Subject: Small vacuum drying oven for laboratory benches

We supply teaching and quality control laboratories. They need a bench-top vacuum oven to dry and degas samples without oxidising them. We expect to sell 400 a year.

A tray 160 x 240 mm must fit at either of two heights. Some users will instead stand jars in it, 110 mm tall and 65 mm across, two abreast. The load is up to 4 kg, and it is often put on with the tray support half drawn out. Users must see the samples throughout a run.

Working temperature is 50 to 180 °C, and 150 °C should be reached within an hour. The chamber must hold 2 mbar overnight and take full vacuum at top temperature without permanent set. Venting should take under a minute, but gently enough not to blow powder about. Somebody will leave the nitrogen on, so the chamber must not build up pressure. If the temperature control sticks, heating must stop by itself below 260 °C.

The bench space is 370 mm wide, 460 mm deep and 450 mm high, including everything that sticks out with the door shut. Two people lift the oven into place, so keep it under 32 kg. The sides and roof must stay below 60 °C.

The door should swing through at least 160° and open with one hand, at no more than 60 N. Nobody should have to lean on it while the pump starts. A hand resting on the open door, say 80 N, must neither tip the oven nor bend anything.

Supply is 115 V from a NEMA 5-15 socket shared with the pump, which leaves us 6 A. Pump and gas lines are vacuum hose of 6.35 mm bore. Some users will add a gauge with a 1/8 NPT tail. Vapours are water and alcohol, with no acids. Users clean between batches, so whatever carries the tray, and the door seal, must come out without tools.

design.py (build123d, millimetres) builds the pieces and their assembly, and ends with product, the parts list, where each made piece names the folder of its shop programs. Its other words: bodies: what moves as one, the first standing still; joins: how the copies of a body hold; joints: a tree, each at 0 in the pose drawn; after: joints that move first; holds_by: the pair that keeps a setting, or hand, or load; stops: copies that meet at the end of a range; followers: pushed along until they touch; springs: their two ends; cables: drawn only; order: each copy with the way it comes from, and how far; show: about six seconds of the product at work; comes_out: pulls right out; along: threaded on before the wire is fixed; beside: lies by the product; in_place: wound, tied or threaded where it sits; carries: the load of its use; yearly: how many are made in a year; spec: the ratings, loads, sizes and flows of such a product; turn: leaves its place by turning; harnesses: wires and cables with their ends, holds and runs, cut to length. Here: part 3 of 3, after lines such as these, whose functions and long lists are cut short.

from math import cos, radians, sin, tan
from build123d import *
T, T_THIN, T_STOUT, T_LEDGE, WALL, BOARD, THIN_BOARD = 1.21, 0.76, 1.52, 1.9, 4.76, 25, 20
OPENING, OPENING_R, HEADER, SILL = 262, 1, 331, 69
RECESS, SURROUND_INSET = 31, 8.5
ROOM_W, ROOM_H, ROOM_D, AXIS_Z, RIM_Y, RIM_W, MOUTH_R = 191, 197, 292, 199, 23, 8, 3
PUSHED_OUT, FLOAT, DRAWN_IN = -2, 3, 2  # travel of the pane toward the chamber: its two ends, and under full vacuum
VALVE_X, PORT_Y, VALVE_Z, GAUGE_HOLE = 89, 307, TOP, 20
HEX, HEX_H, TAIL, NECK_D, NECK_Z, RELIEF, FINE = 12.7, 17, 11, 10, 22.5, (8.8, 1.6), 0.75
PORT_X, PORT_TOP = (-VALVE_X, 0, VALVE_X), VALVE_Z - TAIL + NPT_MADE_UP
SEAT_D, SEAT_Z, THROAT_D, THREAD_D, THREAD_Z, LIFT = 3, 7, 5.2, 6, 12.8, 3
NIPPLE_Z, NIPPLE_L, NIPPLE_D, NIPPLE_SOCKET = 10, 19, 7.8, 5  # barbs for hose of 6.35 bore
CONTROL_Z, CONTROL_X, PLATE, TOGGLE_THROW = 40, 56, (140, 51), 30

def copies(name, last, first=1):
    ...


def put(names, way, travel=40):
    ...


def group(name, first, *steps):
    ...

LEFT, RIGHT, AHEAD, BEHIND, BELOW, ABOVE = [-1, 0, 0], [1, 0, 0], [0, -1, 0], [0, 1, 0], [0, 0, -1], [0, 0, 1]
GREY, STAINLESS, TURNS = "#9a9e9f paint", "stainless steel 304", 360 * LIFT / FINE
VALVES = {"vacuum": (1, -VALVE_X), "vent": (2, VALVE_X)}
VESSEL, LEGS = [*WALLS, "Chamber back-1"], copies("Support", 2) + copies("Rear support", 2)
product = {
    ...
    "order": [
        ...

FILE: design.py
        # The phial hangs on the thermostat's capillary, and is first led up through its grommet
        put("Sensing phial-1", BEHIND, 90),
        put("Base-1", BELOW), put(copies("Base screw", 8, 7), BELOW), put(copies("Toothed washer", 7, 6), BELOW), put(copies("Bonding screw", 2), BELOW),
        put(copies("Foot", 4), BELOW), put(copies("Foot screw", 4), BELOW),
        put("Side insulation-1", LEFT), put("Side insulation-2", RIGHT), put("Rear insulation-1", BEHIND), put("Top insulation-1", ABOVE, 80),
        {"put": copies("Tie wire", 3), "in_place": "tied"},
        group("case", "Front frame-1", put(copies("Clinch nut", 10, 7), BEHIND), put("Jamb-1", BEHIND),
              put("Shell-1", BEHIND), put(copies("Clinch nut", 12, 11), ABOVE, 10), put("Rear frame-1", BEHIND),
              group("catch", "Catch housing-1", *[put(f"Catch {piece}-1", RIGHT) for piece in ("ball", "spring", "screw")]),
              {"put": ["Catch nut-1"], "path": [[5, 0, 0], [0, 60, 0], [-60, 0, 0], [0, 0, -220]]}, put("@catch", LEFT)),
        put("@case", ABOVE, 380), put(copies("Base screw", 6), BELOW), put(copies("Toothed washer", 9, 8), BELOW), put(copies("Bonding screw", 4, 3), BELOW),
        {"put": ["Surround-1"], "turn": {"at": [OPENING / 2, RECESS + T, 0], "axis": ABOVE, "angle": 10}, "path": [[0, -8, 0], [-4, 0, 0], [0, -50, 0]]},
        put(copies("Surround screw", 6), AHEAD, 60), put("Back cover-1", BEHIND), put(copies("Cover screw", 6), BEHIND),
        put([*copies("Trim washer", 2), "Gauge plug-1"], ABOVE), put("Port cover-1", ABOVE),
        *[step for name, (n, _) in VALVES.items() for step in (
            group(name, f"Valve body-{n}", put(f"Hose nipple-{n}", BEHIND),
                  *[put(f"{piece}-{n}", ABOVE) for piece in ("Valve stem", "Support ring", "Packing", "Packing cap", "Valve knob")]),
            put(f"@{name}", ABOVE))],
        put(copies("Valve guard", 2), ABOVE, 60), put(copies("Guard screw", 4), ABOVE),
        put("Gasket-1", AHEAD), put("Shelf-1", AHEAD, 320),
        group("glazing", "Pane-1", put(copies("Glass shoe", 2), BELOW), put(copies("Glass shoe", 4, 3), ABOVE), put(copies("Pane spring", 4), AHEAD),
              *[step for n, (inward, outward) in enumerate(((BELOW, ABOVE), (ABOVE, BELOW)), 1) for step in (
                  group(f"clip {n}", f"Glass clip-{n}", put(f"Clip nut-{n}", inward, 10)), put(f"@clip {n}", outward))]),
        group("door", "Door rail-1", put("Clip rail-2", BELOW), put("Clip rail-1", ABOVE),
              group("stile", "Handle rail-1", put(copies("Strike nut", 2), LEFT, 10)), put("@stile", RIGHT),
              put(copies("Door leaf", 2), LEFT), put(copies("Fixed leaf", 2), LEFT), put(copies("Hinge pin", 2), ABOVE, 60),
              put(["Pin tip-1", "Pin tip-3"], ABOVE, 20), put(["Pin tip-2", "Pin tip-4"], BELOW, 20),
              put("Handle-1", AHEAD), put(copies("Handle screw", 2), BEHIND), put("Strike-1", RIGHT), put(copies("Strike screw", 2), RIGHT),
              put("@glazing", BEHIND), put("Clip screw-1", ABOVE), put("Clip screw-2", BELOW)),
        {"put": ["@door"], "path": [[-2.5, 0, 0], [0, -40, 0]]}, put(copies("Hinge screw", 4), AHEAD),
        put("Service cover-1", BELOW), put(copies("Toothed washer", 17, 14), BELOW), put(copies("Hatch screw", 4), BELOW),
    ],
    "show": [
        {"move": {"door": 110, "float": FLOAT, "power": -TOGGLE_THROW}, "seconds": 1.2}, {"move": {"shelf": 110}, "seconds": 0.6}, {"move": {"shelf": 0}, "seconds": 0.6},
        {"move": {"door": 0, "float": 0}, "seconds": 1.2}, {"move": {"vacuum": TURNS * 0.75, "float": DRAWN_IN}, "seconds": 1.2},
        {"move": {"power": 0}, "seconds": 0.3}, {"move": {"dial": 110}, "seconds": 0.7}, {"light": True, "seconds": 0.8},
    ],
    "carries": [{"on": ["Shelf-1"], "newtons": 50}],
    "beside": ["Plug-1"],
    "spec": {
        "volts": 115, "watts": 550, "range_c": [40, 200], "bake_c": 200, "mbar": 1.33, "grams": 28000, "meets": ["air", "N2", "water vapour"],
        "hot": {"Heater-1": 250, "Heater-2": 250},
        "vacuum": [*VESSEL, "Chamber rim-1", *copies("Port", 3), *copies("Coupling", 3), *copies("Ledge", 4), "Shelf-1", "Pane-1", "Gasket-1", "Gauge plug-1"],
        "wetted": [c for name in ("Valve body", "Valve stem", "Support ring", "Packing", "Hose nipple") for c in copies(name, 2)],
        "mates": [[f"Coupling-{n}", "1/8 NPT", [x, PORT_Y, PORT_TOP], ABOVE] for n, x in enumerate(PORT_X, 1)]
                 + [[c, "hose barb 6.35"] for c in copies("Hose nipple", 2)],
        "loads": [*[{"in": c, "bar": -1} for c in VESSEL], {"on": "Handle-1", "newtons": 50, "way": AHEAD},
                  {"on": "Handle-1", "newtons": 150, "way": BELOW}, {"on": "Valve body-1", "newtons": 100, "way": RIGHT}],
        "flows": [{"of": "air", "bar": 1, "in": [x, PORT_Y + HEX / 2 + NIPPLE_L - 1, VALVE_Z + NIPPLE_Z], "out": [x, PORT_Y, AXIS_Z + ROOM_H / 2 + 2],
                   "open": {name: TURNS}, "shut": {name: 0}, "bore": SEAT_D} for name, (_, x) in VALVES.items()],
    },
}
